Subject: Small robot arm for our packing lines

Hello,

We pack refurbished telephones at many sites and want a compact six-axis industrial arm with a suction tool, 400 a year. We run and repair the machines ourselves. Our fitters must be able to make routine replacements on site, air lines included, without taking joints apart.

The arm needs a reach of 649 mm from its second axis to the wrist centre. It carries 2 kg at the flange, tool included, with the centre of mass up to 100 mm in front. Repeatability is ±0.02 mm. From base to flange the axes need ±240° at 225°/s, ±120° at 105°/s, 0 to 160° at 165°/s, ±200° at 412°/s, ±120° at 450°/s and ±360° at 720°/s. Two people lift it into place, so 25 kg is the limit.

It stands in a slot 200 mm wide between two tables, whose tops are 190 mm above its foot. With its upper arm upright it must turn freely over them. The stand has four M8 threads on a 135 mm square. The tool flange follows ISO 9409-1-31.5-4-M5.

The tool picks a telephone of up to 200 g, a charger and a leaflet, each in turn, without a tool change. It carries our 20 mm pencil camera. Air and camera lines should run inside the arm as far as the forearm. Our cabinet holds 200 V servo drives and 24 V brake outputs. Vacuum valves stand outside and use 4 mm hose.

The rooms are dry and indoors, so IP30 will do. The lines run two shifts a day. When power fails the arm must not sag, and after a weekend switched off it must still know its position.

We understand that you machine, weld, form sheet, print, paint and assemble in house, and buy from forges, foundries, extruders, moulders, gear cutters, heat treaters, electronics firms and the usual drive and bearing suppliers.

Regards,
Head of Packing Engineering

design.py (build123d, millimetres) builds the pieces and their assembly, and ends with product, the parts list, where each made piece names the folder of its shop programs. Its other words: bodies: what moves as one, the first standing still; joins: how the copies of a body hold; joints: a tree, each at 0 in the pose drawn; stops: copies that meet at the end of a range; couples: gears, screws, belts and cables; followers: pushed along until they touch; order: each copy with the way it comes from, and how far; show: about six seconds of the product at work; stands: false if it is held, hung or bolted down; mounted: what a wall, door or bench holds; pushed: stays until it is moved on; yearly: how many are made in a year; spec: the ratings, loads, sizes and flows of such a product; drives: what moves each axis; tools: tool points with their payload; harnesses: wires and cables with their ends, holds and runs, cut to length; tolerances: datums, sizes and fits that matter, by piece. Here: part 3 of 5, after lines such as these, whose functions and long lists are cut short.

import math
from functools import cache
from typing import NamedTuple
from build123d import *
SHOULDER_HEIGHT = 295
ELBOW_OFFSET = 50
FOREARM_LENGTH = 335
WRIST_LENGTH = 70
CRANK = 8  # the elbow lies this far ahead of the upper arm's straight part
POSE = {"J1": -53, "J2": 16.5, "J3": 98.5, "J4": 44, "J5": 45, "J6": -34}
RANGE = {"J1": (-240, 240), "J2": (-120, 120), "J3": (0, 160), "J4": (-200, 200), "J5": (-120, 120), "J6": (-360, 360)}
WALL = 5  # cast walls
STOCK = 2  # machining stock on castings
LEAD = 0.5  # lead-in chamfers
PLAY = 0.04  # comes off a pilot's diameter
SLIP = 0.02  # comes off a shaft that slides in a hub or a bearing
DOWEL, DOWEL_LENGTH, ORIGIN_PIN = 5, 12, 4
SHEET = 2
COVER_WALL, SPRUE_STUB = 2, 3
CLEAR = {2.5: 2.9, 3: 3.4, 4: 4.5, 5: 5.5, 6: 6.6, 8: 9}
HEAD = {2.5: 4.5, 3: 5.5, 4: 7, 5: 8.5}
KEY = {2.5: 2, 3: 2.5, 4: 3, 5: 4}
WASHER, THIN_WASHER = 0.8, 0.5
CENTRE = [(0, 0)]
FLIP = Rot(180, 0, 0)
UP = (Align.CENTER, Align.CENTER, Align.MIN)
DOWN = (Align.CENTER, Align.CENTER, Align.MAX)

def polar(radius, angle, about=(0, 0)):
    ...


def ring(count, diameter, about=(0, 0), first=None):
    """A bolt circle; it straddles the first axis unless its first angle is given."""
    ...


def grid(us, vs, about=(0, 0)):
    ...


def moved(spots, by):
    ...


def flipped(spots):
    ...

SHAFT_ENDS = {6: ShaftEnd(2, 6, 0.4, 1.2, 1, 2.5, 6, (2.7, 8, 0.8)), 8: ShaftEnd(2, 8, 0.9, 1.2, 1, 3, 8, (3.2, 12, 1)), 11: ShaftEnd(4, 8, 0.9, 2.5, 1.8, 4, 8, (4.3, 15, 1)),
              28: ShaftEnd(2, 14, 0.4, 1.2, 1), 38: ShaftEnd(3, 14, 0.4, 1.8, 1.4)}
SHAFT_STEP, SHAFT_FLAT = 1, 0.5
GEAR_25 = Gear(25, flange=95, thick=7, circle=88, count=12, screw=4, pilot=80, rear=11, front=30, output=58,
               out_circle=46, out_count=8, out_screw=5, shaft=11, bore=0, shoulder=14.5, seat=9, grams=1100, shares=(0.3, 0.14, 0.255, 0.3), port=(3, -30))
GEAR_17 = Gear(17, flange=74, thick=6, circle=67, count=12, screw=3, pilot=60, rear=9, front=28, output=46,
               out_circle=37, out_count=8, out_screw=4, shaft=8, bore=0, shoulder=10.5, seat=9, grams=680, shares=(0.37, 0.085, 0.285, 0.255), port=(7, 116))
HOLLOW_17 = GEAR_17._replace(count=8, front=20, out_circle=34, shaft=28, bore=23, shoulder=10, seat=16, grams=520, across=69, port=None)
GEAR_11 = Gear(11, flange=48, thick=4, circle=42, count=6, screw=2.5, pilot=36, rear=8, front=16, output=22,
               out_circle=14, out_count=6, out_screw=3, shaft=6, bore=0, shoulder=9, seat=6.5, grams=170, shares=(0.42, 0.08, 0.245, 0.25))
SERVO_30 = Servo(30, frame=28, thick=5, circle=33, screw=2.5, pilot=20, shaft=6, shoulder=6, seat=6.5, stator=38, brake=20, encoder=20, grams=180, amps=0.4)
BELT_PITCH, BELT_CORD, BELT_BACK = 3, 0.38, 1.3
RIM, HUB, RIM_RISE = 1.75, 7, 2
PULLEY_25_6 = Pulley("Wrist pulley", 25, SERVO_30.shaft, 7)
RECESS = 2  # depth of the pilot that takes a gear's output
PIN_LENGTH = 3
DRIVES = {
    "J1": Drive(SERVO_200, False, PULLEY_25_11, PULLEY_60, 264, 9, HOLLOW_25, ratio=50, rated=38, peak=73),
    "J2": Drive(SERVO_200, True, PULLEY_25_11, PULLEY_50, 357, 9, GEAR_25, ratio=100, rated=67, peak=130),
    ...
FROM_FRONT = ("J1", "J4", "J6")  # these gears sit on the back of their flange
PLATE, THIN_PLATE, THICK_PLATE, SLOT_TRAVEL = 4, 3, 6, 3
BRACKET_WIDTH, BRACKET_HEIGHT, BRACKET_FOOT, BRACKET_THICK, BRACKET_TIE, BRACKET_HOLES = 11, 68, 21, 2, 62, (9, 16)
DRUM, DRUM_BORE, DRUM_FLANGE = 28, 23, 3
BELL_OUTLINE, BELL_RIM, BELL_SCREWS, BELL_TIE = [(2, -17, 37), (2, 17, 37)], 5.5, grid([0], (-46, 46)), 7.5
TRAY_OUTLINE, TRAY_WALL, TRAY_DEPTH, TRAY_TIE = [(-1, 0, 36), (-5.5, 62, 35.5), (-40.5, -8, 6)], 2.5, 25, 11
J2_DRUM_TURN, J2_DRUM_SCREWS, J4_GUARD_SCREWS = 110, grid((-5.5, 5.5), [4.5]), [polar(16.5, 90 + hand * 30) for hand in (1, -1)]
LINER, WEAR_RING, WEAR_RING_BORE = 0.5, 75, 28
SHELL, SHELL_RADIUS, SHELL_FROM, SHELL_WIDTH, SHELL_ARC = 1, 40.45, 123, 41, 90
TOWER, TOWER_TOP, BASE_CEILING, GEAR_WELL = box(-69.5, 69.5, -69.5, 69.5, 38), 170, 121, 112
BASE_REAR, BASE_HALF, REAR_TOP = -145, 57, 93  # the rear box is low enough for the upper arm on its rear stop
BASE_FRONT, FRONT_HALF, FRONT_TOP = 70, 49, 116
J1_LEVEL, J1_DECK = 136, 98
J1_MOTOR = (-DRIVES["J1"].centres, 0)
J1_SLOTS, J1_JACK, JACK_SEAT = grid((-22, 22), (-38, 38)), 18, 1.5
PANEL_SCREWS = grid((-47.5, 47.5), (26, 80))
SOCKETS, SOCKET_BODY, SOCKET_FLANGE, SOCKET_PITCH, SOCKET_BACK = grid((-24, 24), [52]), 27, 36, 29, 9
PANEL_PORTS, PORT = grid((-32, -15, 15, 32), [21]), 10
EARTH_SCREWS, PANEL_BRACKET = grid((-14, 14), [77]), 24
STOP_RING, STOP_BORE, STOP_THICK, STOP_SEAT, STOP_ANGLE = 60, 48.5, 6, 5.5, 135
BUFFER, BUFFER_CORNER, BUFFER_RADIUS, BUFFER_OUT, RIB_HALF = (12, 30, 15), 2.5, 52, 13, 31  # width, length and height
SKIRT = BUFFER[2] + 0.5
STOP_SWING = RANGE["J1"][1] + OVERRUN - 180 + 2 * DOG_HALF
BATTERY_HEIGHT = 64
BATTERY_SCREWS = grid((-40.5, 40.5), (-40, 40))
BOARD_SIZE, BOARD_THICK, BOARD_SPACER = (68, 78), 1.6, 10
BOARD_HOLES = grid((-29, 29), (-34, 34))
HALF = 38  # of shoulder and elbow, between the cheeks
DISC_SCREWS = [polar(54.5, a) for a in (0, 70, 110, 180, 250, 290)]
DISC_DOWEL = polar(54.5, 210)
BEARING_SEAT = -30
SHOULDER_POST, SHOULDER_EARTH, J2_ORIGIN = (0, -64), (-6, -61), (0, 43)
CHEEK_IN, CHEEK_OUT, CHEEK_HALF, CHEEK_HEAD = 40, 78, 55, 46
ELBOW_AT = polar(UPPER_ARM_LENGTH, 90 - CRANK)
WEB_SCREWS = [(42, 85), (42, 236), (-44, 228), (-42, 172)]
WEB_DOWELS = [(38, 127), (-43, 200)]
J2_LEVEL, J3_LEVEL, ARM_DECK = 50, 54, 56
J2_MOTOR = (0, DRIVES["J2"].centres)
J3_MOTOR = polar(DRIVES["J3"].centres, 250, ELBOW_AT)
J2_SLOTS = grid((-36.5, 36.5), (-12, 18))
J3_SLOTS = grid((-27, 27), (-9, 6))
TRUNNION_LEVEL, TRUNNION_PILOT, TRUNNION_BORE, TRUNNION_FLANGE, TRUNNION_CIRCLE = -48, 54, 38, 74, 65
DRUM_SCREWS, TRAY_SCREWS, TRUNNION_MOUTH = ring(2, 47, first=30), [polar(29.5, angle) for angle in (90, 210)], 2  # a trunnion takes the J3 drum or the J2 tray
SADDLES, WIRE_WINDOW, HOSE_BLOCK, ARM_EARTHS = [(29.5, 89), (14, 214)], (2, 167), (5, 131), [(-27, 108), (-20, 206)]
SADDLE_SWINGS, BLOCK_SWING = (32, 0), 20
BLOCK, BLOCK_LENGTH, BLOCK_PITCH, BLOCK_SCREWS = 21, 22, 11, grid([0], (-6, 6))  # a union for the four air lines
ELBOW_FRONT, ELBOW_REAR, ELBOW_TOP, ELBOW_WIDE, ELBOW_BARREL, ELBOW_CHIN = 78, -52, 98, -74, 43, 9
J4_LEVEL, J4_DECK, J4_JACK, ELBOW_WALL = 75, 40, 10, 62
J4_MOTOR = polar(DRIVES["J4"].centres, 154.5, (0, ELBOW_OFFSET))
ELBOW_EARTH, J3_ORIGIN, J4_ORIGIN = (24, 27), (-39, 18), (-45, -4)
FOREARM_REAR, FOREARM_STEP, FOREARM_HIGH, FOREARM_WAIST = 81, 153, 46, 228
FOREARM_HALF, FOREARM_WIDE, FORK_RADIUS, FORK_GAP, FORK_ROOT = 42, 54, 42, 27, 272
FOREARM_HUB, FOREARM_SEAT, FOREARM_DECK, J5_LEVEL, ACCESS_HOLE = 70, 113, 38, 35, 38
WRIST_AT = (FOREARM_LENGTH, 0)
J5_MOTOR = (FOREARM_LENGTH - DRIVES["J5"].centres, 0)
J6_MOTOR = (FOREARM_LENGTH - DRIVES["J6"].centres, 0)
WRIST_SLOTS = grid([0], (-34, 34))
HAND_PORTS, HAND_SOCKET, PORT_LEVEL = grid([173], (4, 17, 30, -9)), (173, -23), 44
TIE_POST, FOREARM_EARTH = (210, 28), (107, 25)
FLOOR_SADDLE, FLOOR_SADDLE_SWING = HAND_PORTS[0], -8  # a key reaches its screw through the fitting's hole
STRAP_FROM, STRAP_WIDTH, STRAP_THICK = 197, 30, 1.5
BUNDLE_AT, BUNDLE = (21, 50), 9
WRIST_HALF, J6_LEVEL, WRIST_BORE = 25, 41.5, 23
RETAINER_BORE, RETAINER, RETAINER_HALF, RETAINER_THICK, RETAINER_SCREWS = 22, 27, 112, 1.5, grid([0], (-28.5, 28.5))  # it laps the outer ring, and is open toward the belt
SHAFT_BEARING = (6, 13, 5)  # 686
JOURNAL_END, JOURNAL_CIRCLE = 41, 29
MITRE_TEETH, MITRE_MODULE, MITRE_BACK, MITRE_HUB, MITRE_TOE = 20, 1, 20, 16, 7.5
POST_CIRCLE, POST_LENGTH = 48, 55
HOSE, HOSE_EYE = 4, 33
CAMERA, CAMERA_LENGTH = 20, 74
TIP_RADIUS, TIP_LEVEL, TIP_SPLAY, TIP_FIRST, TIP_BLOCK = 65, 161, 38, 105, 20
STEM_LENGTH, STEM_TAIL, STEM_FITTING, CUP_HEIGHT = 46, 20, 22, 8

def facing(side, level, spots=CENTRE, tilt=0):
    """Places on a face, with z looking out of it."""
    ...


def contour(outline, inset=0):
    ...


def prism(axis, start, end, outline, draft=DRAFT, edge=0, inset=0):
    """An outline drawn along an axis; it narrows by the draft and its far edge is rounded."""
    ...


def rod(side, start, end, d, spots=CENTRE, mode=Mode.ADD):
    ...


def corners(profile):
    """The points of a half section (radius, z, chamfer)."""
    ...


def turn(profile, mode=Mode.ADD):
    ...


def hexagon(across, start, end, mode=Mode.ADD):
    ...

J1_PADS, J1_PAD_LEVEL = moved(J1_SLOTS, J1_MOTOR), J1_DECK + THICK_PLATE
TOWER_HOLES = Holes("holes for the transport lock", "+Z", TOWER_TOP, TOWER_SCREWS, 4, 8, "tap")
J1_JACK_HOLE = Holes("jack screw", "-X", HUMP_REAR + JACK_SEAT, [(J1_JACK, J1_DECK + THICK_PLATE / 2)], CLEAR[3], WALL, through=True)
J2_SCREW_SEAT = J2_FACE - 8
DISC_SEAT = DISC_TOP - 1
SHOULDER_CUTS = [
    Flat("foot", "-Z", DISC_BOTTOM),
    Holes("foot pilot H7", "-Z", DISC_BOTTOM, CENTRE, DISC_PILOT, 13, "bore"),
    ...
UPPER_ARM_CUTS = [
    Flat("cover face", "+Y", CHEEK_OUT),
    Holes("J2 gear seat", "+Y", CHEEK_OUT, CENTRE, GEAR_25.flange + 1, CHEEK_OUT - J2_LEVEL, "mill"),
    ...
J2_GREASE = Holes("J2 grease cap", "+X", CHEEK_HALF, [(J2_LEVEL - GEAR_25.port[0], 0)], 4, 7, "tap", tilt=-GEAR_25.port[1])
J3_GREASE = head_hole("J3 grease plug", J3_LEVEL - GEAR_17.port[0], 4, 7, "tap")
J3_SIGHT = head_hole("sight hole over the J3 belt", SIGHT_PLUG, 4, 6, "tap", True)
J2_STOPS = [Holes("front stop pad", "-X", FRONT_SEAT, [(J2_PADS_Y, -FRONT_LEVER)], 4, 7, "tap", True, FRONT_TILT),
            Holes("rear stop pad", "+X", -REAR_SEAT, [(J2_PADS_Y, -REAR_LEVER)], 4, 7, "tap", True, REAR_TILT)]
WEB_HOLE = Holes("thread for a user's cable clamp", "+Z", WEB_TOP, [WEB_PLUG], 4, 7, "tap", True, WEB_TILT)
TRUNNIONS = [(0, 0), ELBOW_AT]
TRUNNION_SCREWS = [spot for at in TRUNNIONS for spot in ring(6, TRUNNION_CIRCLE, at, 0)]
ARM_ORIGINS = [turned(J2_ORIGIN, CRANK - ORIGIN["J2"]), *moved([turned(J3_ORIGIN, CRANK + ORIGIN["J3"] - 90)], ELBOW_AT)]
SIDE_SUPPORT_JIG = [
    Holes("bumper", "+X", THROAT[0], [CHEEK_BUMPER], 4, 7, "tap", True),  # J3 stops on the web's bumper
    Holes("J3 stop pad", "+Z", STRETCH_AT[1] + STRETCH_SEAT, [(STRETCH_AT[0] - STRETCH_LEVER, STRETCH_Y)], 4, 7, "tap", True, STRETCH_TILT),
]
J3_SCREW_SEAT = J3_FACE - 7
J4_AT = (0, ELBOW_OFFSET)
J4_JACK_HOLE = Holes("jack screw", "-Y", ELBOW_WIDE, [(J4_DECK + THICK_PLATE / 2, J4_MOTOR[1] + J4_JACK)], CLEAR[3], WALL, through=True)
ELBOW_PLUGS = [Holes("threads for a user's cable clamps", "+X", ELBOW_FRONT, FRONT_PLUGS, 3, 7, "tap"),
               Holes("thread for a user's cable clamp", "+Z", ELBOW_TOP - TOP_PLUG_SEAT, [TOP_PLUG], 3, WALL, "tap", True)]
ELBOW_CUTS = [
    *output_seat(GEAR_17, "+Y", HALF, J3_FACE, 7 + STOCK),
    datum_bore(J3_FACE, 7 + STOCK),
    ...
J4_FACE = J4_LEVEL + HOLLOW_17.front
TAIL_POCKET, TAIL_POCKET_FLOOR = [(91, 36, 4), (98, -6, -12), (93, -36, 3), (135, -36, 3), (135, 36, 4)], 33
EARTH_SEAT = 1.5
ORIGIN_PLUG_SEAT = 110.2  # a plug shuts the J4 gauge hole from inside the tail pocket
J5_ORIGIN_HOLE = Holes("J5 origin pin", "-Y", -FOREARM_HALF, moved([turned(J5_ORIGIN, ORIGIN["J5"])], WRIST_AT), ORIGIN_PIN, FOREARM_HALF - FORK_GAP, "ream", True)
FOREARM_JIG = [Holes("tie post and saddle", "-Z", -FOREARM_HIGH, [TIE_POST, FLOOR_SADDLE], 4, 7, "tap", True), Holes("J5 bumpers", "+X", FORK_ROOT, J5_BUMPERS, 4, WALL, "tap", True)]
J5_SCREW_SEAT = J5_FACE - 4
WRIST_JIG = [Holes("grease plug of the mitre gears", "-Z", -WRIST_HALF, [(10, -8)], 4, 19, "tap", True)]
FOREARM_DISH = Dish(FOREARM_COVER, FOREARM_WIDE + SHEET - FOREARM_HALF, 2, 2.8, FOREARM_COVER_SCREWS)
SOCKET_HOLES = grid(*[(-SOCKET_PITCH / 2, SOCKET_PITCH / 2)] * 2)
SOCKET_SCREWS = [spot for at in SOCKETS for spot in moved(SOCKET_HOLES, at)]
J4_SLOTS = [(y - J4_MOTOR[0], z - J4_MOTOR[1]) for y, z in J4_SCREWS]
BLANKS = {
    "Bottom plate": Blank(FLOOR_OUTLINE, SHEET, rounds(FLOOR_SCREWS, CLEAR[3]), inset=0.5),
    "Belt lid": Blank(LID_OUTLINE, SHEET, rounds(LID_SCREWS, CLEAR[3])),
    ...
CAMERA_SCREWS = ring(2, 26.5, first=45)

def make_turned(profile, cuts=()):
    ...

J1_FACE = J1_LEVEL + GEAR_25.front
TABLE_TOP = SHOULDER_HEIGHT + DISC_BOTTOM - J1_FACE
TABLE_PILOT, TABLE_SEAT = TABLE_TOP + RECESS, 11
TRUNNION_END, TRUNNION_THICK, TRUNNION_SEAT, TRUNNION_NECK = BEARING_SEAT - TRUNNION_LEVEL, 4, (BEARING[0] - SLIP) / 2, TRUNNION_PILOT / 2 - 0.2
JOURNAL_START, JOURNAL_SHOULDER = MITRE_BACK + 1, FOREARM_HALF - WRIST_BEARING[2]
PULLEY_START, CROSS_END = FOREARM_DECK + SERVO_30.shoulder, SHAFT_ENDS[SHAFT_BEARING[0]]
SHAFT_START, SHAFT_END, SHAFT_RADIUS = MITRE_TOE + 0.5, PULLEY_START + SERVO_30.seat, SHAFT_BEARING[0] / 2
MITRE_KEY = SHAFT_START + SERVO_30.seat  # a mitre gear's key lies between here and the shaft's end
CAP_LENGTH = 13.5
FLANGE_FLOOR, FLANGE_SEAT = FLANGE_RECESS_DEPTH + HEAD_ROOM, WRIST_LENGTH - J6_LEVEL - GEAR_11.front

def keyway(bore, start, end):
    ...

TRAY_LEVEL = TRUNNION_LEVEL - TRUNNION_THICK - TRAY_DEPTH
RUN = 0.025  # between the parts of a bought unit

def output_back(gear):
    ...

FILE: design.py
def make_circular_spline(axis):
    gear = DRIVES[axis].gear
    pilot, shaft, back, teeth = (gear.pilot - PLAY) / 2, gear.shaft / 2 + SHAFT_STEP + RUN, output_back(gear), 10 - gear.rear
    with BuildPart() as spline:
        turn([(shaft, -gear.rear), (pilot, -gear.rear, LEAD), (pilot, -gear.thick), (gear.flange / 2, -gear.thick, 0.3), (gear.flange / 2, 0, 0.3),
              (pilot, 0), (pilot, back), (pilot - 2, back), (pilot - 2, teeth), (pilot - 3, teeth), (pilot - 3, 2 - gear.rear), (shaft, 2 - gear.rear)])
        rod("-Z", 0, -gear.thick, CLEAR[gear.screw], ring(gear.count, gear.circle), Mode.SUBTRACT)
        start = -gear.thick - PIN_LENGTH if axis in FROM_FRONT else 0
        rod("+Z", start, start + PIN_LENGTH, gear.screw - SLIP, [gear.pin])
        if gear.across:
            Box(gear.across, 2 * gear.flange, 2 * gear.front, mode=Mode.INTERSECT)
        if gear.port:
            with Locations(Rot(0, 0, gear.port[1])):
                rod("+X", 0, pilot + 1, 3, [(0, gear.port[0])], Mode.SUBTRACT)
    return spline.part


def make_roller_bearing(gear):
    pilot, race, back, nose = (gear.pilot - PLAY) / 2, (gear.output - PLAY) / 2 + RUN, output_back(gear), gear.front - RECESS - 1
    return make_turned([(race, back), (pilot, back), (pilot, nose, LEAD), (race + 4, nose), (race + 4, nose - 2), (race, nose - 2)])


def make_lip_seal(gear):
    race, nose = (gear.output - PLAY) / 2 + RUN, gear.front - RECESS - 1
    return make_turned([(race - RUN, nose - 2), (race + 4, nose - 2), (race + 4, nose), (race + 1, nose)])


def make_flexspline(gear):
    bore, output, cup, back = gear.bore / 2, (gear.output - PLAY) / 2, (gear.pilot - PLAY) / 2 - 3 - RUN, output_back(gear) - RUN
    with BuildPart() as spline:
        turn([(bore, back - 1), (cup - 0.8, back - 1), (cup - 0.8, 2 + RUN - gear.rear), (cup, 2 + RUN - gear.rear), (cup, back),
              (output, back), (output, gear.front, LEAD), (bore, gear.front)])
        rod("-Z", gear.front, gear.front - 2 * gear.out_screw, gear.out_screw, ring(gear.out_count, gear.out_circle), Mode.SUBTRACT)
        rod("+Z", gear.front, gear.front + PIN_LENGTH, gear.out_screw - 1 - PLAY / 2, [(gear.out_circle / 2, 0)])
    return spline.part


def shaft_end(diameter, seat, place):
    """Cuts the keyseat, and the end screw's hole or a set screw's flat. The seat runs along z from its place."""
    end = SHAFT_ENDS[diameter]
    slot = [(0, end.key_start + end.key / 2, end.key / 2), (0, seat + end.key, end.key / 2)]
    add(place * prism("X", diameter / 2 - end.sunk, diameter, slot, draft=0), mode=Mode.SUBTRACT)
    with Locations(place):
        if end.screw:
            rod("-Z", seat, seat - end.screw_length, end.screw, mode=Mode.SUBTRACT)
        else:
            with Locations((0, diameter / 2 - SHAFT_FLAT, HUB / 2)):
                Box(diameter, 2, HUB - 1, align=(Align.CENTER, Align.MIN, Align.CENTER), mode=Mode.SUBTRACT)


def keyed_length(gear):
    """The part of a gear's input shaft, from its end, in which the key lies."""
    return SERVO_30.seat if gear.shaft == SERVO_30.shaft else gear.seat


def make_wave_generator(gear):
    bore, shaft, cam, low = gear.bore / 2, (gear.shaft - SLIP) / 2, gear.pilot / 2 - 3.9, 2 + RUN - gear.rear
    start, end, neck = -gear.shoulder - gear.seat, output_back(gear) - 1 - 2 * RUN, gear.shaft / 2 + SHAFT_STEP
    with BuildPart() as generator:
        turn([(bore, start), (shaft, start, 0.3), (shaft, -gear.shoulder), (neck, -gear.shoulder), (neck, low), (cam, low), (cam, low + 7), (neck, low + 7), (neck, end), (bore, end)])
        shaft_end(gear.shaft, keyed_length(gear), Pos(0, 0, start + keyed_length(gear)) * FLIP)
    return generator.part


# ================================================================ Bought: servo motors
SOCKET_BLOCK, POWER_SOCKET, SIGNAL_SOCKET = (10, 28, 8), -7, 7


def motor_length(drive):
    """From the flange to where the encoder begins."""
    return drive.servo.stator + drive.servo.brake * drive.brake


def motor_frame(servo, start, end):
    with BuildSketch(Plane.XY.offset(start)) as section:
        Rectangle(servo.frame, servo.frame)
        with PolarLocations(servo.circle / 2 + 7, 4, 45):
            RectangleRounded(*[HEAD[servo.screw] + 11] * 2, HEAD[servo.screw] / 2, rotation=45, mode=Mode.SUBTRACT)
    extrude(section.sketch, amount=end - start)


def rotor_discs(drive):
    """Magnets, code disc and any brake disc: (diameter, from z, to z)."""
    servo, length = drive.servo, motor_length(drive)
    discs = [(servo.frame / 2, -servo.thick - 3, 6 - servo.stator), (0.6 * servo.frame, -length - 6, -length - 7)]
    return discs + [(0.6 * servo.frame, -servo.stator - 4, -servo.stator - 7)] * drive.brake


def rotor_room(drive):
    rod("-Z", 3, -motor_length(drive) - 11, drive.servo.shaft + 2 * SHAFT_STEP + 2 * RUN, mode=Mode.SUBTRACT)
    for d, start, end in rotor_discs(drive):
        rod("-Z", start + 2 * RUN, end - 2 * RUN, d + 0.6, mode=Mode.SUBTRACT)


def make_stator(drive):
    servo = drive.servo
    with BuildPart() as stator:
        with BuildSketch():
            RectangleRounded(servo.frame, servo.frame, 2)
            with Locations(*ring(4, servo.circle)):
                Circle(CLEAR[servo.screw] / 2, mode=Mode.SUBTRACT)
        extrude(amount=-servo.thick)
        motor_frame(servo, -servo.thick, -servo.stator)
        rod("+Z", 0, 2, servo.pilot)
        rotor_room(drive)
    return stator.part


def make_brake(drive):
    with BuildPart() as brake:
        motor_frame(drive.servo, -drive.servo.stator, -motor_length(drive))
        rotor_room(drive)
    return brake.part


def make_encoder(drive):
    servo, start = drive.servo, -motor_length(drive)
    mouth, middle = start - SOCKET_BLOCK[2], (servo.frame + SOCKET_BLOCK[0]) / 2
    with BuildPart() as encoder:
        motor_frame(servo, start, mouth)
        turn([(0, start - servo.encoder), (0.42 * servo.frame, start - servo.encoder, 1.5), (0.42 * servo.frame, mouth), (0, mouth)])
        with Locations((middle, 0, mouth)):
            Box(*SOCKET_BLOCK, align=UP)
            with Locations((0, POWER_SOCKET)):
                Box(7.1, 7.1 + 3 * drive.brake, 6.2, align=UP, mode=Mode.SUBTRACT)  # Micro-Fit, 600 V
            with Locations((0, SIGNAL_SOCKET)):
                Box(4.4, 10.2, 3.2, align=UP, mode=Mode.SUBTRACT)  # JST GH
        rotor_room(drive)
    return encoder.part


def make_rotor(drive):
    servo, end = drive.servo, -motor_length(drive) - 10
    shaft, neck, tip = (servo.shaft - SLIP) / 2, servo.shaft / 2 + SHAFT_STEP, servo.shoulder + servo.seat
    with BuildPart() as rotor:
        turn([(0, end), (neck, end), (neck, servo.shoulder), (shaft, servo.shoulder), (shaft, tip, 0.3), (0, tip)])
        for d, start, stop in rotor_discs(drive):
            rod("-Z", start, stop, d)
        shaft_end(servo.shaft, servo.seat, Pos(0, 0, servo.shoulder))
    return rotor.part


# ================================================================ Bought: belts, bearings, gears, fittings
def make_band(outline, thick, width):
    with BuildPart() as band:
        with BuildSketch():
            add(contour(outline, -thick))
            add(contour(outline), mode=Mode.SUBTRACT)
        extrude(amount=width / 2, both=True)
    return band.part


def make_belt(drive):  # drawn without its teeth
    return make_band([(0, 0, drive.small.radius + 0.02), (drive.centres, 0, drive.large.radius + 0.02)], BELT_BACK, drive.belt_width)


def make_strap():
    y, z, r = FOREARM_WIDE + SHEET - FOREARM_DISH.edge, FOREARM_HIGH - 3.3, FOREARM_DISH.edge + 0.03
    return make_band([(-y, -z, r), (y, -z, r), (y, z - 1, r), (*BUNDLE_AT, BUNDLE / 2), (-y, z - 1, r)], STRAP_THICK, STRAP_WIDTH)


def race(bearing):
    return bearing[0] / 2 + 0.16 * (bearing[1] - bearing[0])


def ball_track(bearing, gap=0):
    """The balls, drawn as one ring on the outer part, run in this groove of the inner"""
    bore, outside, width = bearing
    return Pos(0, 0, width / 2) * Torus((bore + outside) / 4, 0.14 * (outside - bore) + gap, mode=Mode.PRIVATE)


def make_inner_ring(bearing):
    bore, _, width = bearing
    with BuildPart() as inner:
        turn([(bore / 2, 0, 0.3), (race(bearing), 0), (race(bearing), width), (bore / 2, width, 0.3)])
        add(ball_track(bearing, RUN), mode=Mode.SUBTRACT)
    return inner.part


def make_outer_ring(bearing):
    bore, outside, width = bearing
    seal, land = race(bearing) + RUN, (bore + outside) / 2 - race(bearing)
    with BuildPart() as outer:
        turn([(seal, 0.3), (land, 0.3), (land, 0), (outside / 2, 0, 0.3), (outside / 2, width, 0.3), (land, width), (land, width - 0.3), (seal, width - 0.3)])
        add(ball_track(bearing))
    return outer.part


def make_mitre_gear():
    """The pitch cones meet at the origin."""
    m, pitch = MITRE_MODULE, MITRE_MODULE * MITRE_TEETH / 2
    cone = pitch * math.sqrt(2)
    root = polar(math.hypot(cone, 1.3 * m), 45 + math.degrees(math.atan(1.3 * m / cone)))
    toe = MITRE_TOE / root[1]
    with BuildPart() as tooth:
        for k in (toe, 1):
            with BuildSketch(Plane((k * pitch, 0, k * pitch), (1, 0, -1), (1, 0, 1))):
                with BuildLine():
                    flanks = [ThreePointArc(*((k * m * u, hand * k * m * v) for u, v in ((-1.6, 0.82), (0, 0.73), (1, 0.31)))) for hand in (-1, 1)]
                    for end in (0, 1):
                        Line(flanks[0] @ end, flanks[1] @ end)
                make_face()
        loft(ruled=True)
    with BuildPart() as gear:
        turn([(SHAFT_RADIUS + 0.01, toe * root[1]), (toe * root[0], toe * root[1]), root, (MITRE_HUB / 2, root[1] + 1.5),
              (MITRE_HUB / 2, MITRE_BACK, 0.3), (SHAFT_RADIUS + 0.01, MITRE_BACK, 0.3)])
        with PolarLocations(0, MITRE_TEETH):
            add(tooth.part)
        keyway(SHAFT_BEARING[0], 0, MITRE_BACK)
    return gear.part


def make_tube(bore, outside, length):
    return make_turned([(bore / 2, 0), (outside / 2, 0), (outside / 2, length), (bore / 2, length)])


def make_dowel(d, length):
    return make_turned([(0, 0), (d / 2, 0, d / 10), (d / 2, length, d / 10), (0, length)])


def make_key(end):
    with BuildPart() as key:
        with BuildSketch():
            SlotOverall(end.key_length, end.key - SLIP / 2, rotation=90)
        extrude(amount=end.key)
    return key.part

def make_screw(name):
    """By its name, such as Cap screw M4x12."""
    d, length = map(float, name.split()[-1].lstrip("M").split("x"))
    shank = [(0, -length), (d / 2, -length, 0.12 * d), (d / 2, 0)]
    with BuildPart() as screw:
        if name.startswith("Cap"):
            turn([*shank, (HEAD[d] / 2, 0), (HEAD[d] / 2, d, 0.1 * d), (0, d)])
            hexagon(KEY[d], 0.45 * d, d, Mode.SUBTRACT)
        elif name.startswith("Set"):
            turn([*shank, (0, 0)])
            hexagon(d / 2, -d / 2, 0, Mode.SUBTRACT)
        elif name.startswith("Countersunk"):
            turn([*shank[:2], (d / 2, -0.62 * d), (1.12 * d, 0), (0, 0)])
            hexagon(0.66 * d, -0.4 * d, 0, Mode.SUBTRACT)
        elif name.startswith("Tapping"):
            turn([(0, -length), (0.3, -length), (d / 2, 0.8 * d - length), (d / 2, 0), (0.95 * d, 0), (0.95 * d, 0.83 * d, 1), (0, 0.83 * d)])
            with Locations(*(Pos(0, 0, 0.83 * d) * Rot(0, 0, angle) for angle in (0, 90))):
                Box(d, 0.6, 1.3, align=DOWN, mode=Mode.SUBTRACT)
        else:
            with BuildSketch(Plane.XZ):
                with BuildLine():
                    side = Polyline((0.38 * d, 0.55 * d), (0, 0.55 * d), *corners(shank), (0.95 * d, 0), (0.95 * d, 0.08 * d))
                    RadiusArc(side @ 1, side @ 0, -1.2 * d)
                make_face()
            revolve()
            hexagon(0.63 * d, 0.2 * d, 0.55 * d, Mode.SUBTRACT)
    return screw.part


def make_lock_washer():
    with BuildPart() as washer:
        add(make_tube(4.3, 8, WASHER))
        with PolarLocations(4, 11):
            Box(2, 0.5, WASHER, align=UP, mode=Mode.SUBTRACT)
    return washer.part


def make_nut(d, across):
    with BuildPart() as nut:
        hexagon(across, 0, 3)
        rod("+Z", 0, 3, d, mode=Mode.SUBTRACT)
    return nut.part


STUD, POST_THREAD = 6, 7
POST_LENGTHS = {"Post": POST_LENGTH, "Tie post": 15, "Short tie post": 10}


def make_post(length):
    with BuildPart() as post:
        hexagon(7, 0, length)
        rod("-Z", 0, -STUD, 4)
        rod("-Z", length, length - POST_THREAD, 4, mode=Mode.SUBTRACT)
    return post.part


def make_board_spacer():
    with BuildPart() as spacer:
        hexagon(5.5, 0, BOARD_SPACER)
        rod("+Z", 0, BOARD_SPACER, 3, mode=Mode.SUBTRACT)
    return spacer.part


def make_button(d, height):
    """A rubber bumper or a cap on an M4 stud."""
    return make_turned([(0, -STUD), (2, -STUD, 0.4), (2, 0), (d / 2, 0), (d / 2, height, 1.5), (0, height)])


def make_buffer():
    with BuildPart() as buffer:
        with BuildSketch():
            RectangleRounded(*BUFFER[:2], BUFFER_CORNER)
        extrude(amount=BUFFER[2])
    return buffer.part


SADDLE_HEIGHT, SADDLE_FLOOR = 7, 2


def make_saddle():
    with BuildPart() as saddle:
        Box(10, 15, SADDLE_HEIGHT, align=UP)
        rod("+Z", 0, SADDLE_FLOOR, CLEAR[4], mode=Mode.SUBTRACT)
        rod("+Z", SADDLE_FLOOR, SADDLE_HEIGHT, 8, mode=Mode.SUBTRACT)
        with Locations((0, 0, 5.2)):
            Box(10, 5, 1.5, mode=Mode.SUBTRACT)
    return saddle.part


def make_blanking_plug():
    r = ACCESS_HOLE / 2 + 0.25  # squeezed in its hole
    return make_turned([(0, 0), (r - 2.5, 0), (r - 2.5, -WALL), (r, -WALL, 1), (r, 0), (r + 2, 0), (r + 2, 2, LEAD), (0, 2)])


def make_origin_plug():
    r = ORIGIN_PIN / 2 + 0.2  # squeezed in its hole
    return make_turned([(0, -4), (r, -4, LEAD), (r, 0), (r + 1.3, 0), (r + 1.3, 1.5, LEAD), (0, 1.5)])


SOCKET_PINS = [(0, 0), *ring(6, 6.6, first=0), *ring(12, 13.2, first=0), *ring(18, 19.8, first=0)]
SOCKET_THICK = 4


def make_socket():
    """Mounted from behind the panel: its tapped flange lies under z = 0."""
    with BuildPart() as socket:
        with BuildSketch():
            RectangleRounded(SOCKET_FLANGE, SOCKET_FLANGE, 3)
            with Locations(*SOCKET_HOLES):
                Circle(1.5, mode=Mode.SUBTRACT)
        extrude(amount=-SOCKET_THICK)
        rod("+Z", -SOCKET_BACK, 18, SOCKET_BODY)
        rod("+Z", 6, 18, SOCKET_BODY - 3, mode=Mode.SUBTRACT)
        rod("+Z", 6, 12, 1, SOCKET_PINS)
        rod("+Z", 6, 17, 2, [(0, SOCKET_BODY / 2 - 1.5)])  # key
    return socket.part


PORT_THREAD, PORT_HEIGHT, PORT_REACH, PORT_INSIDE = 9, 7, 9.5, 11.5


def collet(face, hand, depth):
    """A push-in socket's half section, from its release ring on a face to the hose's stop."""
    return [(r, face + hand * z) for r, z in ((3.2, 0), (3.2, 1), (4, 1), (4, 2.5), (HOSE / 2, 2.5), (HOSE / 2, 2.5 - depth), (1.25, 2.5 - depth))]


BULKHEAD = [*reversed(collet(-PORT_THREAD, -1, 12)), (PORT / 2, -PORT_THREAD, LEAD), (PORT / 2, 0)]


def make_air_union():
    with BuildPart() as union:
        hexagon(12, 0, 4)
        rod("+Z", 0, 4, PORT, mode=Mode.SUBTRACT)
        turn([*BULKHEAD, (PORT / 2, 12, LEAD), *collet(12, 1, 12)])
    return union.part


def make_air_elbow():
    with BuildPart() as elbow:
        turn([*BULKHEAD, (5.75, 0), (5.75, PORT_HEIGHT + 5, 1), (0, PORT_HEIGHT + 5), (0, PORT_HEIGHT), (1.25, PORT_HEIGHT)])
        for start, end, d in ((0, PORT_REACH - 2.5, 8), (0, PORT_REACH, 6.4), (PORT_REACH - 1.5, PORT_REACH, 8)):
            rod("+X", start, end, d, [(0, PORT_HEIGHT)])
        rod("+X", 0, PORT_REACH, 2.4, [(0, PORT_HEIGHT)], Mode.SUBTRACT)
        rod("+X", 1.5, PORT_REACH, HOSE, [(0, PORT_HEIGHT)], Mode.SUBTRACT)
    return elbow.part


BLOCK_PORTS = grid((-BLOCK_PITCH / 2, BLOCK_PITCH / 2), (-BLOCK_PITCH / 2, BLOCK_PITCH / 2), (0, BLOCK / 2))


def make_hose_union():
    half = BLOCK_LENGTH / 2
    line = make_turned([*collet(half, 1, 12), *reversed(collet(-half, -1, 12))])
    with BuildPart() as union:
        Box(BLOCK, BLOCK_LENGTH, BLOCK, align=UP)
        fillet(union.edges().filter_by(Axis.Y), 3)
        rod("+Y", -half, half, 6, BLOCK_PORTS, Mode.SUBTRACT)
        with Locations(*facing("+Y", 0, BLOCK_PORTS)):
            add(line)
        rod("+Z", 0, BLOCK, CLEAR[3], BLOCK_SCREWS, Mode.SUBTRACT)
        rod("+Z", BLOCK - 2, BLOCK, 6, BLOCK_SCREWS, Mode.SUBTRACT)
    return union.part


def make_hand_socket():
    return make_turned([(0, -PORT_THREAD), (4, -PORT_THREAD, LEAD), (4, 0), (5.5, 0), (5.5, 3), (4, 3), (4, 9, LEAD), (0, 9)])


PLUG_HEIGHT, PLUG_REACH = 10, 14


def make_hand_plug():
    with BuildPart() as plug:
        turn([(4, 0), (5.5, 0), (5.5, PLUG_HEIGHT + 5, 1), (0, PLUG_HEIGHT + 5), (0, 6.5), (4, 6.5)])
        rod("+X", 0, PLUG_REACH, 6.5, [(0, PLUG_HEIGHT)])
    return plug.part


CAMERA_EAR, CAMERA_GLAND = 2, 14


def make_camera():
    with BuildPart() as camera:
        turn([(0, -CAMERA_GLAND), (3, -CAMERA_GLAND), (5, -CAMERA_EAR), (CAMERA / 2, -CAMERA_EAR), (CAMERA / 2, CAMERA_LENGTH, 1),
              (7, CAMERA_LENGTH), (5, CAMERA_LENGTH - 2), (0, CAMERA_LENGTH - 2)])
        add(prism("Z", -CAMERA_EAR, 0, [(*spot, 4) for spot in CAMERA_SCREWS], draft=0))
        rod("-Z", 0, -CAMERA_EAR, 3.2, CAMERA_SCREWS, Mode.SUBTRACT)
    return camera.part


def make_suction_stem():
    collar = TIP_BLOCK / 2
    with BuildPart() as stem:
        turn([(0, -STEM_TAIL), (3, -STEM_TAIL, LEAD), (3, collar + 7), (2.2, collar + 7), (2.2, STEM_LENGTH - 12), (4.5, STEM_LENGTH - 12, 1),
              (4.5, STEM_LENGTH), (2, STEM_LENGTH), (2, STEM_LENGTH + 4, LEAD), (0, STEM_LENGTH + 4)])
        hexagon(8, collar, collar + 3)
        hexagon(10, STEM_LENGTH - 5, STEM_LENGTH - 1)
        rod("+Z", -STEM_TAIL, STEM_LENGTH + 4, 2, mode=Mode.SUBTRACT)
    return stem.part


FITTING_THREAD = 6  # the fitting is screwed home on the stem's end, with PTFE tape


def make_stem_fitting():
    face = STEM_FITTING - 2.5
    return make_turned([(3, 0), (4.2, 0), (4.2, face, LEAD), *collet(face, 1, 12), (1.25, FITTING_THREAD), (3, FITTING_THREAD)])


def make_suction_cup():
    neck = 1.6  # stretched over the stem's nipple
    return make_turned([(neck, 0), (4, 0), (4, 4), (6.5, CUP_HEIGHT), (5.7, CUP_HEIGHT), (neck, 4.5)])


BASE = Rot(0, 0, -90)
SHOULDER = BASE * Rot(0, 0, POSE["J1"]) * Pos(0, 0, SHOULDER_HEIGHT)
ARM = SHOULDER * Rot(0, POSE["J2"] - CRANK, 0)
ELBOW = ARM * Pos(ELBOW_AT[0], 0, ELBOW_AT[1]) * Rot(0, CRANK + POSE["J3"] - 90, 0)
FOREARM = ELBOW * Pos(0, 0, ELBOW_OFFSET) * Rot(POSE["J4"], 0, 0)
WRIST = FOREARM * Pos(FOREARM_LENGTH, 0, 0) * Rot(0, POSE["J5"], 0)
TOOL = WRIST * facing("+X", WRIST_LENGTH)[0] * Rot(0, 0, POSE["J6"])

# ================================================================ Copies, bodies and the order of assembly
# Every screw, stud and set screw in metal goes in with medium thread locker. Mitre gears and stop ring are greased as they are fitted,
# the journals that slide in their bearings get anti-fretting paste, and the 6807's outer ring gets retaining compound.
# Only the screws of the three moulded covers go in dry, with a nylon patch.
PLACES, BODIES, JOINS, ORDER, JOINTS, COUPLES, MOTORS = {}, {"base": []}, [], [], [], [], {}
EARTH_GAP = 0.8  # a ring terminal's thickness


def point(place, x=0, y=0, z=0):
    return [round(v, 4) for v in (place * Pos(x, y, z)).position]


def move(place, x=0, y=0, z=0):
    return [round(v, 4) for v in (place * Pos(x, y, z)).position - place.position]


def along(place, x=0, y=0, z=0):
    """A direction of a place; its z axis if none is given."""
    return [round(v, 6) for v in ((place * Pos(x, y, z if x or y else z or 1)).position - place.position).normalized()]


def put(piece, body, *places):
    """Notes copies of a piece on a body, and gives their names."""
    known = PLACES.setdefault(piece, [])
    names = [f"{piece}-{len(known) + k + 1}" for k in range(len(places))]
    known += places
    BODIES.setdefault(body, []).extend(names)
    return names


def step(names, place, travel=40):
    """The copies come in along the z axis of a place: from above, or from below if the travel is negative."""
    return {"put": names, "from": along(place, z=travel), "travel": abs(travel)}


def fit(piece, body, places, travel=40):
    places = places if isinstance(places, list) else [places]
    return step(put(piece, body, *places), places[0], travel)


def on(frame, side, level, spots=CENTRE, tilt=0):
    return [frame * place for place in facing(side, level, spots, tilt)]


def fit_screws(kind, d, length, body, places):
    return fit(f"{kind} screw M{d}x{length}", body, places, length + 4)


def group(name, steps, place, travel):
    return [{"group": name, "steps": steps}, step([f"@{name}"], place, travel)]


def hinge(name, parent, child, place, **more):
    JOINTS.append({"name": name, "type": "hinge", "on": parent, "moves": child, "at": point(place), "axis": along(place), **more})


def fit_key(bore, body, seat):
    """A shaft's seat runs along z, from its place to the shaft's end."""
    end = SHAFT_ENDS[bore]
    return fit(f"Key {end.key}x{end.key_length}", body, on(seat, "+X", bore / 2 - end.sunk, [(0, end.key_start + end.key_length / 2)]), 5)


def fit_end_screw(bore, body, face):
    end = SHAFT_ENDS[bore]
    return [fit(f"End washer M{end.screw}", body, face, 14), fit_screws("Button", end.screw, end.screw_length, body, face * Pos(0, 0, end.washer[2]))]


def fit_pulley(pulley, body, seat, rim_outward=False):
    """Of a belt's two pulleys, one has its rim on the inner side and one on the outer."""
    end, hollow = SHAFT_ENDS[pulley.bore], pulley.rim == HUB
    middle = seat * Pos(0, 0, HUB * hollow + pulley.width / 2)
    steps = [fit_key(pulley.bore, body, seat), step(put(pulley.name, body, middle * FLIP if rim_outward else middle), seat, 25)]
    if not hollow:
        return steps + fit_end_screw(pulley.bore, body, seat * Pos(0, 0, pulley.width))
    return steps + [fit_screws("Set", 4, 6, body, on(seat, side, pulley.bore / 2 + tip + 6, [(0, HUB / 2)])) for side, tip in (("+X", end.key - end.sunk), ("+Y", -SHAFT_FLAT))]


def fit_mitre_gear(body, apex):
    """The shim behind it is picked to set the backlash."""
    return [fit("Mitre shim", body, apex * Pos(0, 0, MITRE_BACK), -25), fit_key(SHAFT_BEARING[0], body, apex * Pos(0, 0, MITRE_KEY) * FLIP),
            fit("Mitre gear", body, apex, -25), *fit_end_screw(SHAFT_BEARING[0], body, apex * Pos(0, 0, MITRE_TOE) * FLIP)]


def fit_bearing(size, place, inner, outer, housing, travel):
    """inner and outer: each ring's body. The outer ring is pressed into its housing."""
    rings = put(f"Bearing {size} inner ring", inner, place) + put(f"Bearing {size} outer ring", outer, place)
    JOINS.append([rings[1], housing, "press"])
    return step(rings, place, travel)


def fit_earth(body, places, travel=70):
    """On a bare machined face; a ring terminal lies between washer and head."""
    return [fit("Earth lock washer", body, places, travel), fit("Earth screw M4x6", body, [place * Pos(0, 0, WASHER + EARTH_GAP) for place in places], travel)]


def fit_saddles(body, places, screw=8):
    return [fit("Tie saddle", body, places), fit_screws("Button", 4, screw, body, [place * Pos(0, 0, SADDLE_FLOOR) for place in places])]


def fit_tie_post(post, body, place, way_out):
    """A post with a saddle on it, screwed in with a spanner."""
    return [{"group": f"{body} tie post", "steps": [{"put": put(post, body, place)}, *fit_saddles(body, [place * Pos(0, 0, POST_LENGTHS[post])])]},
            {"put": [f"@{body} tie post"], "path": [move(place, z=STUD + 3), way_out]}]


def fit_gear(axis, body, place, driven, output, hand=-1):
    """A gear unit with its input shaft's hinge; output is the same place in the frame of the link that it drives."""
    names = [name for part in ("circular spline", "roller bearing", "lip seal") for name in put(f"{axis} {part}", body, place)]
    flexspline, generator = put(f"{axis} flexspline", driven, output), put(f"{axis} wave generator", f"{axis} input", place)
    hinge(f"{axis} input", body, f"{axis} input", place)
    COUPLES.append({"follows": f"{axis} input", "drive": axis, "ratio": hand * DRIVES[axis].ratio, "between": generator + flexspline, "unit": True})
    return {"put": names + flexspline + generator}


def mount_gear(axis, body, place, driven, output, screw, hand=-1):
    """A gear with its pulley, screwed to its link."""
    gear, from_front = DRIVES[axis].gear, axis in FROM_FRONT
    steps = [fit_gear(axis, body, place, driven, output, hand), *fit_pulley(DRIVES[axis].large, f"{axis} input", place * Pos(0, 0, -gear.shoulder) * FLIP, not from_front)]
    heads = on(place, *(("+Z", 0) if from_front else ("-Z", -gear.thick)), ring(gear.count, gear.circle))
    return [*group(f"{axis} gear", steps, place, 90 if from_front else -90), fit_screws("Cap", gear.screw, screw, body, heads)]


def mount_motor(axis, body, deck, spin, plate, spots, driven, jack=None, path=None):
    """A motor with plate and pulley. deck is the motor's flange; driven is the other pulley's hinge. The plate is drawn along its slots until the belt is tight,
    then screwed down. Where the belt lies behind the motor, it is hung on the gear first, the motor's pulley enters its loop, and a jack screw draws the plate."""
    drive, place, thick, rotor = DRIVES[axis], deck * Rot(0, 0, spin), BLANKS[plate].thick, f"{axis} rotor"
    servo, MOTORS[axis] = drive.servo, place
    parts = [name for part in ("stator", "encoder", "brake")[:2 + drive.brake] for name in put(f"{axis} {part}", body, place)]
    steps = [{"put": put(plate, body, deck)}, step(parts + put(rotor, rotor, place), deck, -80),
             fit(f"Cap screw M{servo.screw}x{servo.thick + thick}", body, on(place, "-Z", -servo.thick, ring(4, servo.circle)), 110),
             *fit_pulley(drive.small, rotor, place * Pos(0, 0, servo.shoulder))]
    pulley, wheel = (next(name for name in BODIES[shaft] if name.startswith(kind.name)) for shaft, kind in ((rotor, drive.small), (driven, drive.large)))
    middle = deck * Pos(0, 0, drive.belt_level)
    toward = PLACES[drive.large.name][int(wheel.rpartition("-")[2]) - 1].position - middle.position
    band = put(f"{axis} belt", body, Plane(middle.position, toward, along(deck)).location)
    hinge(rotor, body, rotor, place)
    COUPLES.append({"follows": rotor, "drive": driven, "between": [pulley, wheel], "belt": band[0]})
    side, seat, hand = ("-Z", 0, -1) if jack else ("+Z", thick, 1)
    built, brought = group(f"{axis} motor", steps, deck, hand * 130)
    motor = [built, {"put": brought["put"], "path": path} if path else brought]
    belt = {"put": band, "in_place": "wound"}  # an endless belt, hung on while it is slack
    return [*([belt, *motor, fit_screws("Cap", 3, 14, body, jack)] if jack else [*motor, belt]),
            fit("Washer M4", body, on(deck, side, seat, spots), 14), fit_screws("Cap", 4, thick * 2 + 4, body, on(deck, side, seat + hand * WASHER, spots))]


def output_screws(gear, length, body, frame, side, level, travel=None):
    return fit(f"Cap screw M{gear.out_screw}x{length}", body, on(frame, side, level, ring(gear.out_count, gear.out_circle)), travel or length + 4)


def fit_cover(piece, body, place, spots, length=8, height=SHEET, outward=1):
    """A cover and its button screws; outward is -1 if its underside shows."""
    heads = on(place, "+Z", height, spots) if outward > 0 else on(place, "-Z", 0, spots)
    return [fit(piece, body, place, 30 * outward), fit_screws("Button", 3, length, body, heads)]


def fit_lined_cover(piece, liner, body, place, spots, length=8, outward=1):
    """The liner is stuck to the cover's inside on the bench."""
    cover, screws = fit_cover(piece, body, place, spots, length, outward=outward)
    JOINS.append([f"{liner}-1", f"{piece}-1", "glue"])
    return [*group(piece.lower(), [{"put": cover["put"]}, fit(liner, body, place * Pos(0, 0, -LINER if outward > 0 else SHEET), -10 * outward)], place, 30 * outward), screws]


def in_hole(frame, holes, sunk=0):
    return [place * Pos(0, 0, -sunk) for place in on(frame, holes.side, holes.level, holes.spots, holes.tilt)]


LINKS = ["base", "shoulder", "upper arm", "elbow", "forearm", "wrist", "flange"]
for k, place in enumerate([SHOULDER, *on(ARM, "+Y", 0), *on(ELBOW, "+Y", 0), *on(FOREARM, "+X", J4_FACE), *on(WRIST, "+Y", 0), TOOL]):
    hinge(f"J{k + 1}", LINKS[k], LINKS[k + 1], place, range=[end - POSE[f"J{k + 1}"] for end in RANGE[f"J{k + 1}"]])

# Base, J1 and shoulder
TABLE = SHOULDER * Pos(0, 0, J1_FACE - SHOULDER_HEIGHT)
STOP_TRACK = BASE * Pos(0, 0, TOWER_TOP - STOP_SEAT) * Rot(0, 0, STOP_ANGLE)
ORDER += [
    {"put": put("Base", "base", BASE)},
    fit_screws("Button", 4, 6, "base", in_hole(BASE, TOWER_HOLES)),
    *mount_gear("J1", "base", BASE * Pos(0, 0, J1_LEVEL), "shoulder", TABLE * Pos(0, 0, -GEAR_25.front), 16),
    *mount_motor("J1", "base", *on(BASE, "+Z", J1_DECK, [J1_MOTOR]), 90, "J1 motor plate", J1_SLOTS, "J1 input", in_hole(BASE, J1_JACK_HOLE)),
    fit("J1 bell", "base", BASE * Pos(0, 0, BELL_RIM), -110), fit_screws("Button", 3, 8, "base", on(BASE, "-Z", J1_PAD_LEVEL - COVER_WALL, BELL_SCREWS)),
    fit("J1 buffer", "base", [STOP_TRACK * Rot(0, 0, hand * RIB_HALF) * Pos(BUFFER_RADIUS, hand * (BUFFER_OUT - BUFFER[1] / 2), -SKIRT) for hand in (1, -1)]),
    fit("Stop ring", "stop ring", STOP_TRACK), fit("J1 guard tube", "shoulder", TABLE * FLIP, -175),
    *group("turntable", [{"put": put("Turntable", "shoulder", TABLE)}, fit("Dowel", "shoulder", TABLE * Pos(*DISC_DOWEL, TABLE_TOP - DOWEL_LENGTH / 2))], TABLE, 40),
    output_screws(GEAR_25, 20, "shoulder", TABLE, "+Z", TABLE_SEAT),
    *group("shoulder", [
        {"put": put("Shoulder", "shoulder", SHOULDER)},
        *fit_tie_post("Tie post", "shoulder", *on(SHOULDER, "-Y", HALF - STUD, [SHOULDER_POST]), move(SHOULDER, z=-80))], SHOULDER, 70),
    fit("Cap screw M5x16", "shoulder", on(SHOULDER, "+Z", DISC_SEAT, DISC_SCREWS), 180),
]
JOINS += [["J1 buffer-1", "Base-1", "glue"], ["J1 buffer-2", "Base-1", "glue"], ["Dowel-1", "Turntable-1", "press"]]
hinge("stop ring", "base", "stop ring", STOP_TRACK, range=[round(hand * STOP_SWING, 1) for hand in (-1, 1)])

# Upper arm with the J2 and J3 drives
ORDER += [
    *group("upper arm", [
        {"put": put("Upper arm", "upper arm", ARM)},
        *mount_gear("J2", "upper arm", *on(ARM, "-Y", J2_LEVEL), "shoulder", *on(SHOULDER, "-Y", J2_LEVEL), 16),
        *mount_motor("J2", "upper arm", *on(ARM, "+Y", ARM_DECK, [J2_MOTOR]), -90, "J2 motor plate", flipped(J2_SLOTS), "J2 input"),
        *mount_gear("J3", "upper arm", *on(ARM, "-Y", J3_LEVEL, [ELBOW_AT]), "elbow", *on(ELBOW, "-Y", J3_LEVEL), 12, 1),
        *mount_motor("J3", "upper arm", *on(ARM, "+Y", ARM_DECK, [J3_MOTOR]), 90, "J3 motor plate", flipped(J3_SLOTS), "J3 input"),
        fit("Bumper", "upper arm", in_hole(ARM, UPPER_ARM_CUTS[-1]), 12), *(fit("Stop pad", "upper arm", in_hole(ARM, hole), 12) for hole in J2_STOPS),
        fit("Grease cap", "upper arm", in_hole(ARM, J2_GREASE)),
        fit_screws("Button", 4, 6, "upper arm", in_hole(ARM, J3_GREASE) + in_hole(ARM, J3_SIGHT)), fit_screws("Button", 4, 6, "upper arm", in_hole(ARM, WEB_HOLE))], on(ARM, "+Y", 0)[0], 130),
    output_screws(GEAR_25, 16, "shoulder", SHOULDER, "-Y", J2_SCREW_SEAT), *fit_earth("shoulder", in_hole(SHOULDER, SHOULDER_CUTS[-1]), 20),
]

# Elbow with the J4 drive, then the side support
UNION = on(ARM, "-Y", TRUNNION_LEVEL, [HOSE_BLOCK])[0] * Rot(0, 0, BLOCK_SWING)
TRUNNION_FACE = TRUNNION_LEVEL - TRUNNION_THICK
ORDER += [
    *group("elbow", [
        {"put": put("Elbow", "elbow", ELBOW)},
        fit_screws("Set", 4, 6, "elbow", in_hole(ELBOW, ELBOW_CUTS[-1])),  # they shut the pads' holes until something is mounted there
        *(fit_screws("Button", 3, 6, "elbow", in_hole(ELBOW, holes)) for holes in ELBOW_PLUGS),
        *mount_gear("J4", "elbow", *on(ELBOW, "+X", J4_LEVEL, [J4_AT]), "forearm", *on(FOREARM, "+X", J4_LEVEL), 12),
        *mount_motor("J4", "elbow", *on(ELBOW, "+X", J4_DECK, [J4_MOTOR]), 0, "J4 motor plate", J4_SLOTS, "J4 input", in_hole(ELBOW, J4_JACK_HOLE),
                     [move(ELBOW, y=6.5), move(ELBOW, -130)])], on(ELBOW, "-Y", 0)[0], 100),
    output_screws(GEAR_17, 12, "elbow", ELBOW, "-Y", J3_SCREW_SEAT, 110), *fit_earth("elbow", on(ELBOW, "-X", ELBOW_REAR, [ELBOW_EARTH])),
    fit_bearing(6810, *on(SHOULDER, "-Y", BEARING_SEAT), "upper arm", "shoulder", "Shoulder-1", 30),
    fit_bearing(6810, *on(ELBOW, "-Y", BEARING_SEAT), "upper arm", "elbow", "Elbow-1", 50),
    fit("Dowel", "upper arm", on(ARM, "-Y", 7 - CHEEK_IN, WEB_DOWELS)),
    step(put("Side support", "upper arm", ARM), on(ARM, "-Y", 0)[0], 60),
    fit_screws("Cap", 5, 16, "upper arm", on(ARM, "-Y", TRUNNION_LEVEL, WEB_SCREWS)),
    fit("Trunnion", "upper arm", on(ARM, "-Y", TRUNNION_LEVEL, TRUNNIONS), 60),
    fit_screws("Button", 4, 12, "upper arm", on(ARM, "-Y", TRUNNION_FACE, TRUNNION_SCREWS)),
    fit("J2 drum", "shoulder", on(SHOULDER, "-Y", J2_SCREW_SEAT)[0] * Rot(0, 0, J2_DRUM_TURN), 100),
    fit_screws("Cap", 3, 10, "shoulder", on(SHOULDER, "-Y", J2_SCREW_SEAT - DRUM_FLANGE, J2_DRUM_SCREWS)),
    fit("J2 tray", "upper arm", on(ARM, "+Y", TRAY_LEVEL), -40), fit_screws("Countersunk", 3, 6, "upper arm", on(ARM, "-Y", TRUNNION_FACE - TRAY_WALL, TRAY_SCREWS)),
    fit("J3 drum", "upper arm", on(ARM, "+Y", TRUNNION_FACE, [ELBOW_AT])[0] * Rot(0, 0, -90), -90),
    fit_screws("Button", 3, 8, "upper arm", on(ARM, "-Y", TRUNNION_FACE - DRUM_FLANGE, moved(DRUM_SCREWS, ELBOW_AT))),
    *fit_saddles("upper arm", [place * Rot(0, 0, swing) for place, swing in zip(on(ARM, "-Y", TRUNNION_LEVEL, SADDLES), SADDLE_SWINGS)]),
    *fit_earth("upper arm", on(ARM, "-Y", TRUNNION_LEVEL, ARM_EARTHS)),
    fit("Hose union", "upper arm", UNION), fit_screws("Cap", 3, 25, "upper arm", on(UNION, "+Z", BLOCK - 2, BLOCK_SCREWS)),
    fit("Bumper", "upper arm", in_hole(ARM, SIDE_SUPPORT_JIG[0]), 12), fit("Stop pad", "upper arm", in_hole(ARM, SIDE_SUPPORT_JIG[1]), 12),
]
JOINS += [["Dowel-2", "Upper arm-1", "press"], ["Dowel-3", "Upper arm-1", "press"]]

# Connector panel. It is wired on the bench with the lower harness, whose plugs then go up through J1 and J2.
PANEL = on(BASE, "+X", BASE_REAR - PLATE)[0]
BRACKET = PANEL * Pos(0, PANEL_BRACKET, PLATE) * Rot(0, 0, 90)
BATTERY = on(BASE, "-X", BASE_FRONT + SHEET, [(0, BATTERY_HEIGHT)])[0]
BOARD = BATTERY * Pos(0, 0, SHEET + BOARD_SPACER) * Rot(0, 0, 180)
ORDER += [
    *group("panel", [
        {"put": put("Connector panel", "base", PANEL)},
        fit("Cable bracket", "base", BRACKET, 90), fit_screws("Cap", 3, 6, "base", on(BRACKET, "+Z", BRACKET_THICK, grid(BRACKET_HOLES, [0]))),
        fit("Air union", "base", on(PANEL, "-Z", 0, PANEL_PORTS)), fit("Bulkhead nut", "base", on(PANEL, "+Z", PLATE, PANEL_PORTS), 70),
        fit("Power socket", "base", on(PANEL, "-Z", PLATE, SOCKETS[:1]), -90), fit("Signal socket", "base", on(PANEL, "-Z", PLATE, SOCKETS[1:])[0] * Rot(0, 0, 90), -90),
        fit_screws("Button", 3, 8, "base", on(PANEL, "-Z", 0, SOCKET_SCREWS)), *fit_earth("base", on(PANEL, "+Z", PLATE, EARTH_SCREWS))], PANEL, -70),
    fit_screws("Button", 3, 8, "base", on(PANEL, "-Z", 0, PANEL_SCREWS)),
    *group("battery", [
        {"put": put("Battery cover", "base", BATTERY)}, fit("Board spacer", "base", on(BATTERY, "+Z", SHEET, BOARD_HOLES)),
        fit_screws("Button", 3, 6, "base", on(BATTERY, "-Z", 0, BOARD_HOLES)), *fit_cover("Battery board", "base", BOARD, BOARD_HOLES, 6, BOARD_THICK)], BATTERY, -50),
    fit_screws("Button", 3, 8, "base", on(BATTERY, "-Z", 0, BATTERY_SCREWS)),
]

# Forearm and wrist
CROSS = on(WRIST, "-Y", 0)[0]
CROSS_SHAFT = CROSS * Rot(0, 0, 180 / MITRE_TEETH)
NOSE = on(WRIST, "+X", 0)[0]
POST_FOOT = FOREARM * Pos(*TIE_POST, WALL + 1.1 - FOREARM_HIGH) * Rot(0, 0, 90)
SHELLS = [on(FOREARM, "+X", SHELL_FROM)[0] * Rot(0, 0, SHELL_ARC * (k + 0.5)) for k in range(4)]
GUARD_SEATS = on(ELBOW, "-X", J4_DECK - DRUM_FLANGE, moved(J4_GUARD_SCREWS, J4_AT))

ORDER += [
    step(put("Forearm", "forearm", FOREARM), on(FOREARM, "+X", 0)[0]),
    {"put": output_screws(HOLLOW_17, 25, "forearm", FOREARM, "+X", FOREARM_SEAT)["put"], "path": [move(FOREARM, 29), move(FOREARM, y=90)]},
    fit("Blanking plug", "forearm", on(FOREARM, "+X", FORK_ROOT), 120),
    fit("Bumper", "forearm", in_hole(FOREARM, FOREARM_JIG[1]), 12),
    *fit_tie_post("Short tie post", "forearm", POST_FOOT, move(FOREARM, y=70)),
    *fit_saddles("forearm", [FOREARM * Pos(*FLOOR_SADDLE, WALL + 0.75 - FOREARM_HIGH) * Rot(0, 0, FLOOR_SADDLE_SWING)], 6),
    {"put": put("J4 wear ring", "forearm", *on(FOREARM, "+X", FOREARM_SEAT + HOLLOW_17.out_screw)), "path": [move(FOREARM, 12), move(FOREARM, y=100)]},
    *({"put": put("J4 liner", "forearm", shell), "path": [move(shell, *polar(-30, SHELL_ARC / 2)), move(FOREARM, y=-110)]} for shell in SHELLS[::2]),
    fit("J4 guard tube", "elbow", on(ELBOW, "+X", J4_DECK, [J4_AT])[0] * Rot(0, 0, -90), -220),
    fit("Washer M3", "elbow", GUARD_SEATS, 100), fit_screws("Cap", 3, 10, "elbow", [seat * Pos(0, 0, THIN_WASHER) for seat in GUARD_SEATS]),
    *fit_earth("forearm", on(FOREARM, "+Y", TAIL_POCKET_FLOOR - EARTH_SEAT, [FOREARM_EARTH])),
    step(put("Wrist body", "wrist", WRIST), on(FOREARM, "+X", 0)[0], 80),
    *mount_gear("J5", "forearm", *on(FOREARM, "-Y", J5_LEVEL, [WRIST_AT]), "wrist", *on(WRIST, "-Y", J5_LEVEL), 10, 1),
    output_screws(GEAR_11, 8, "wrist", WRIST, "-Y", J5_SCREW_SEAT),
    *group("J6 gear", [
        fit_gear("J6", "wrist", NOSE * Pos(0, 0, J6_LEVEL), "flange", TOOL * Pos(0, 0, J6_LEVEL - WRIST_LENGTH)),
        *fit_mitre_gear("J6 input", NOSE)], NOSE, 60),
    fit("Wrist cap", "wrist", NOSE * Pos(0, 0, J6_LEVEL)),
    fit_screws("Cap", 2.5, 25, "wrist", on(NOSE, "+Z", J6_LEVEL + CAP_LENGTH, ring(GEAR_11.count, GEAR_11.circle))),
    fit("Tool flange", "flange", TOOL), output_screws(GEAR_11, 8, "flange", TOOL, "+Z", -FLANGE_FLOOR),
    *group("cross shaft", [
        {"put": put("Wrist journal", "wrist", CROSS)},
        fit_bearing(686, CROSS * Pos(0, 0, JOURNAL_START), "cross shaft", "wrist", "Wrist journal-1", -30),
        fit("Bearing spacer", "cross shaft", CROSS * Pos(0, 0, JOURNAL_START + SHAFT_BEARING[2])),
        fit_bearing(686, CROSS * Pos(0, 0, JOURNAL_END - SHAFT_BEARING[2]), "cross shaft", "wrist", "Wrist journal-1", 30),
        fit("Cross shaft", "cross shaft", CROSS_SHAFT), *fit_mitre_gear("cross shaft", CROSS_SHAFT)], CROSS, 60),
    fit_screws("Cap", 2.5, 20, "wrist", on(CROSS, "+Z", JOURNAL_END, ring(4, JOURNAL_CIRCLE))),
    fit_bearing(6807, CROSS * Pos(0, 0, JOURNAL_SHOULDER), "wrist", "forearm", "Forearm-1", 30),
    *fit_cover("Bearing retainer", "forearm", *on(FOREARM, "-Y", -FOREARM_HALF, [WRIST_AT]), RETAINER_SCREWS, height=RETAINER_THICK),
    fit("Shaft spacer", "cross shaft", CROSS * Pos(0, 0, JOURNAL_END)),
    *fit_pulley(PULLEY_25_6, "cross shaft", CROSS_SHAFT * Pos(0, 0, PULLEY_START), True),
    fit_screws("Button", 4, 6, "wrist", in_hole(WRIST, WRIST_JIG[0])),
]
hinge("cross shaft", "wrist", "cross shaft", CROSS * Pos(0, 0, JOURNAL_SHOULDER))
COUPLES.append({"follows": "cross shaft", "drive": "J6 input", "ratio": -1, "between": ["Mitre gear-2", "Mitre gear-1"]})
JOINS += [
    ["Blanking plug-1", "Forearm-1", "press"],
    *([f"J4 liner-{k}", "Forearm-1", "glue"] for k in (1, 2)),  # to roof and floor
    *([f"J4 liner-{side}", f"J4 liner-{k}", "glue"] for side in (3, 4) for k in (1, 2)),  # adhesive tape over the seams, on the outside
    *(["J4 wear ring-1", f"Cap screw M4x25-{k}", "glue"] for k in (1, 3, 5, 7)),  # it covers their heads, and peels off
    *([f"Bearing 686 inner ring-{k}", "Cross shaft-1", "glue"] for k in (1, 2)),  # removable retaining compound keeps them from creeping on the h6 shaft
]
AIR_ELBOWS = [place * Rot(0, 0, swivel) for place, swivel in zip(on(FOREARM, "+Z", PORT_LEVEL, HAND_PORTS), (28, 5, -20, 0))]
HAND_PLUG = on(FOREARM, "+Z", PORT_LEVEL + 3, [HAND_SOCKET])[0] * Rot(0, 0, 180)
ORDER += [
    *mount_motor("J5", "forearm", *on(FOREARM, "+Y", FOREARM_DECK, [J5_MOTOR]), -90, "Wrist motor plate", WRIST_SLOTS, "J5 input"),
    # The J6 motor also turns once for each turn of J5, to hold the flange still; its couple gives the J6 share alone
    *mount_motor("J6", "forearm", *on(FOREARM, "-Y", -FOREARM_DECK, [J6_MOTOR]), 90, "Wrist motor plate", WRIST_SLOTS, "cross shaft"),
    fit("Air elbow", "forearm", AIR_ELBOWS), fit("Hand socket", "forearm", on(FOREARM, "+Z", PORT_LEVEL, [HAND_SOCKET])),
]

# Once the origins are set, plugs shut the gauge holes of J4, J3 and J5 from inside; the shoulder covers that of J2 at every angle
ORDER += [
    {"put": put("Origin plug", "forearm", *on(FOREARM, "+X", ORIGIN_PLUG_SEAT, [J4_ORIGIN])), "path": [move(FOREARM, 8), move(FOREARM, y=-40)]},
    fit("Origin plug", "upper arm", on(ARM, "-Y", TRUNNION_LEVEL - STOCK, ARM_ORIGINS[1:])),
    fit("Origin plug", "forearm", in_hole(FOREARM, J5_ORIGIN_HOLE)),
]
JOINS += [["Origin plug-1", "Forearm-1", "press"], ["Origin plug-2", "Side support-1", "press"], ["Origin plug-3", "Forearm-1", "press"]]
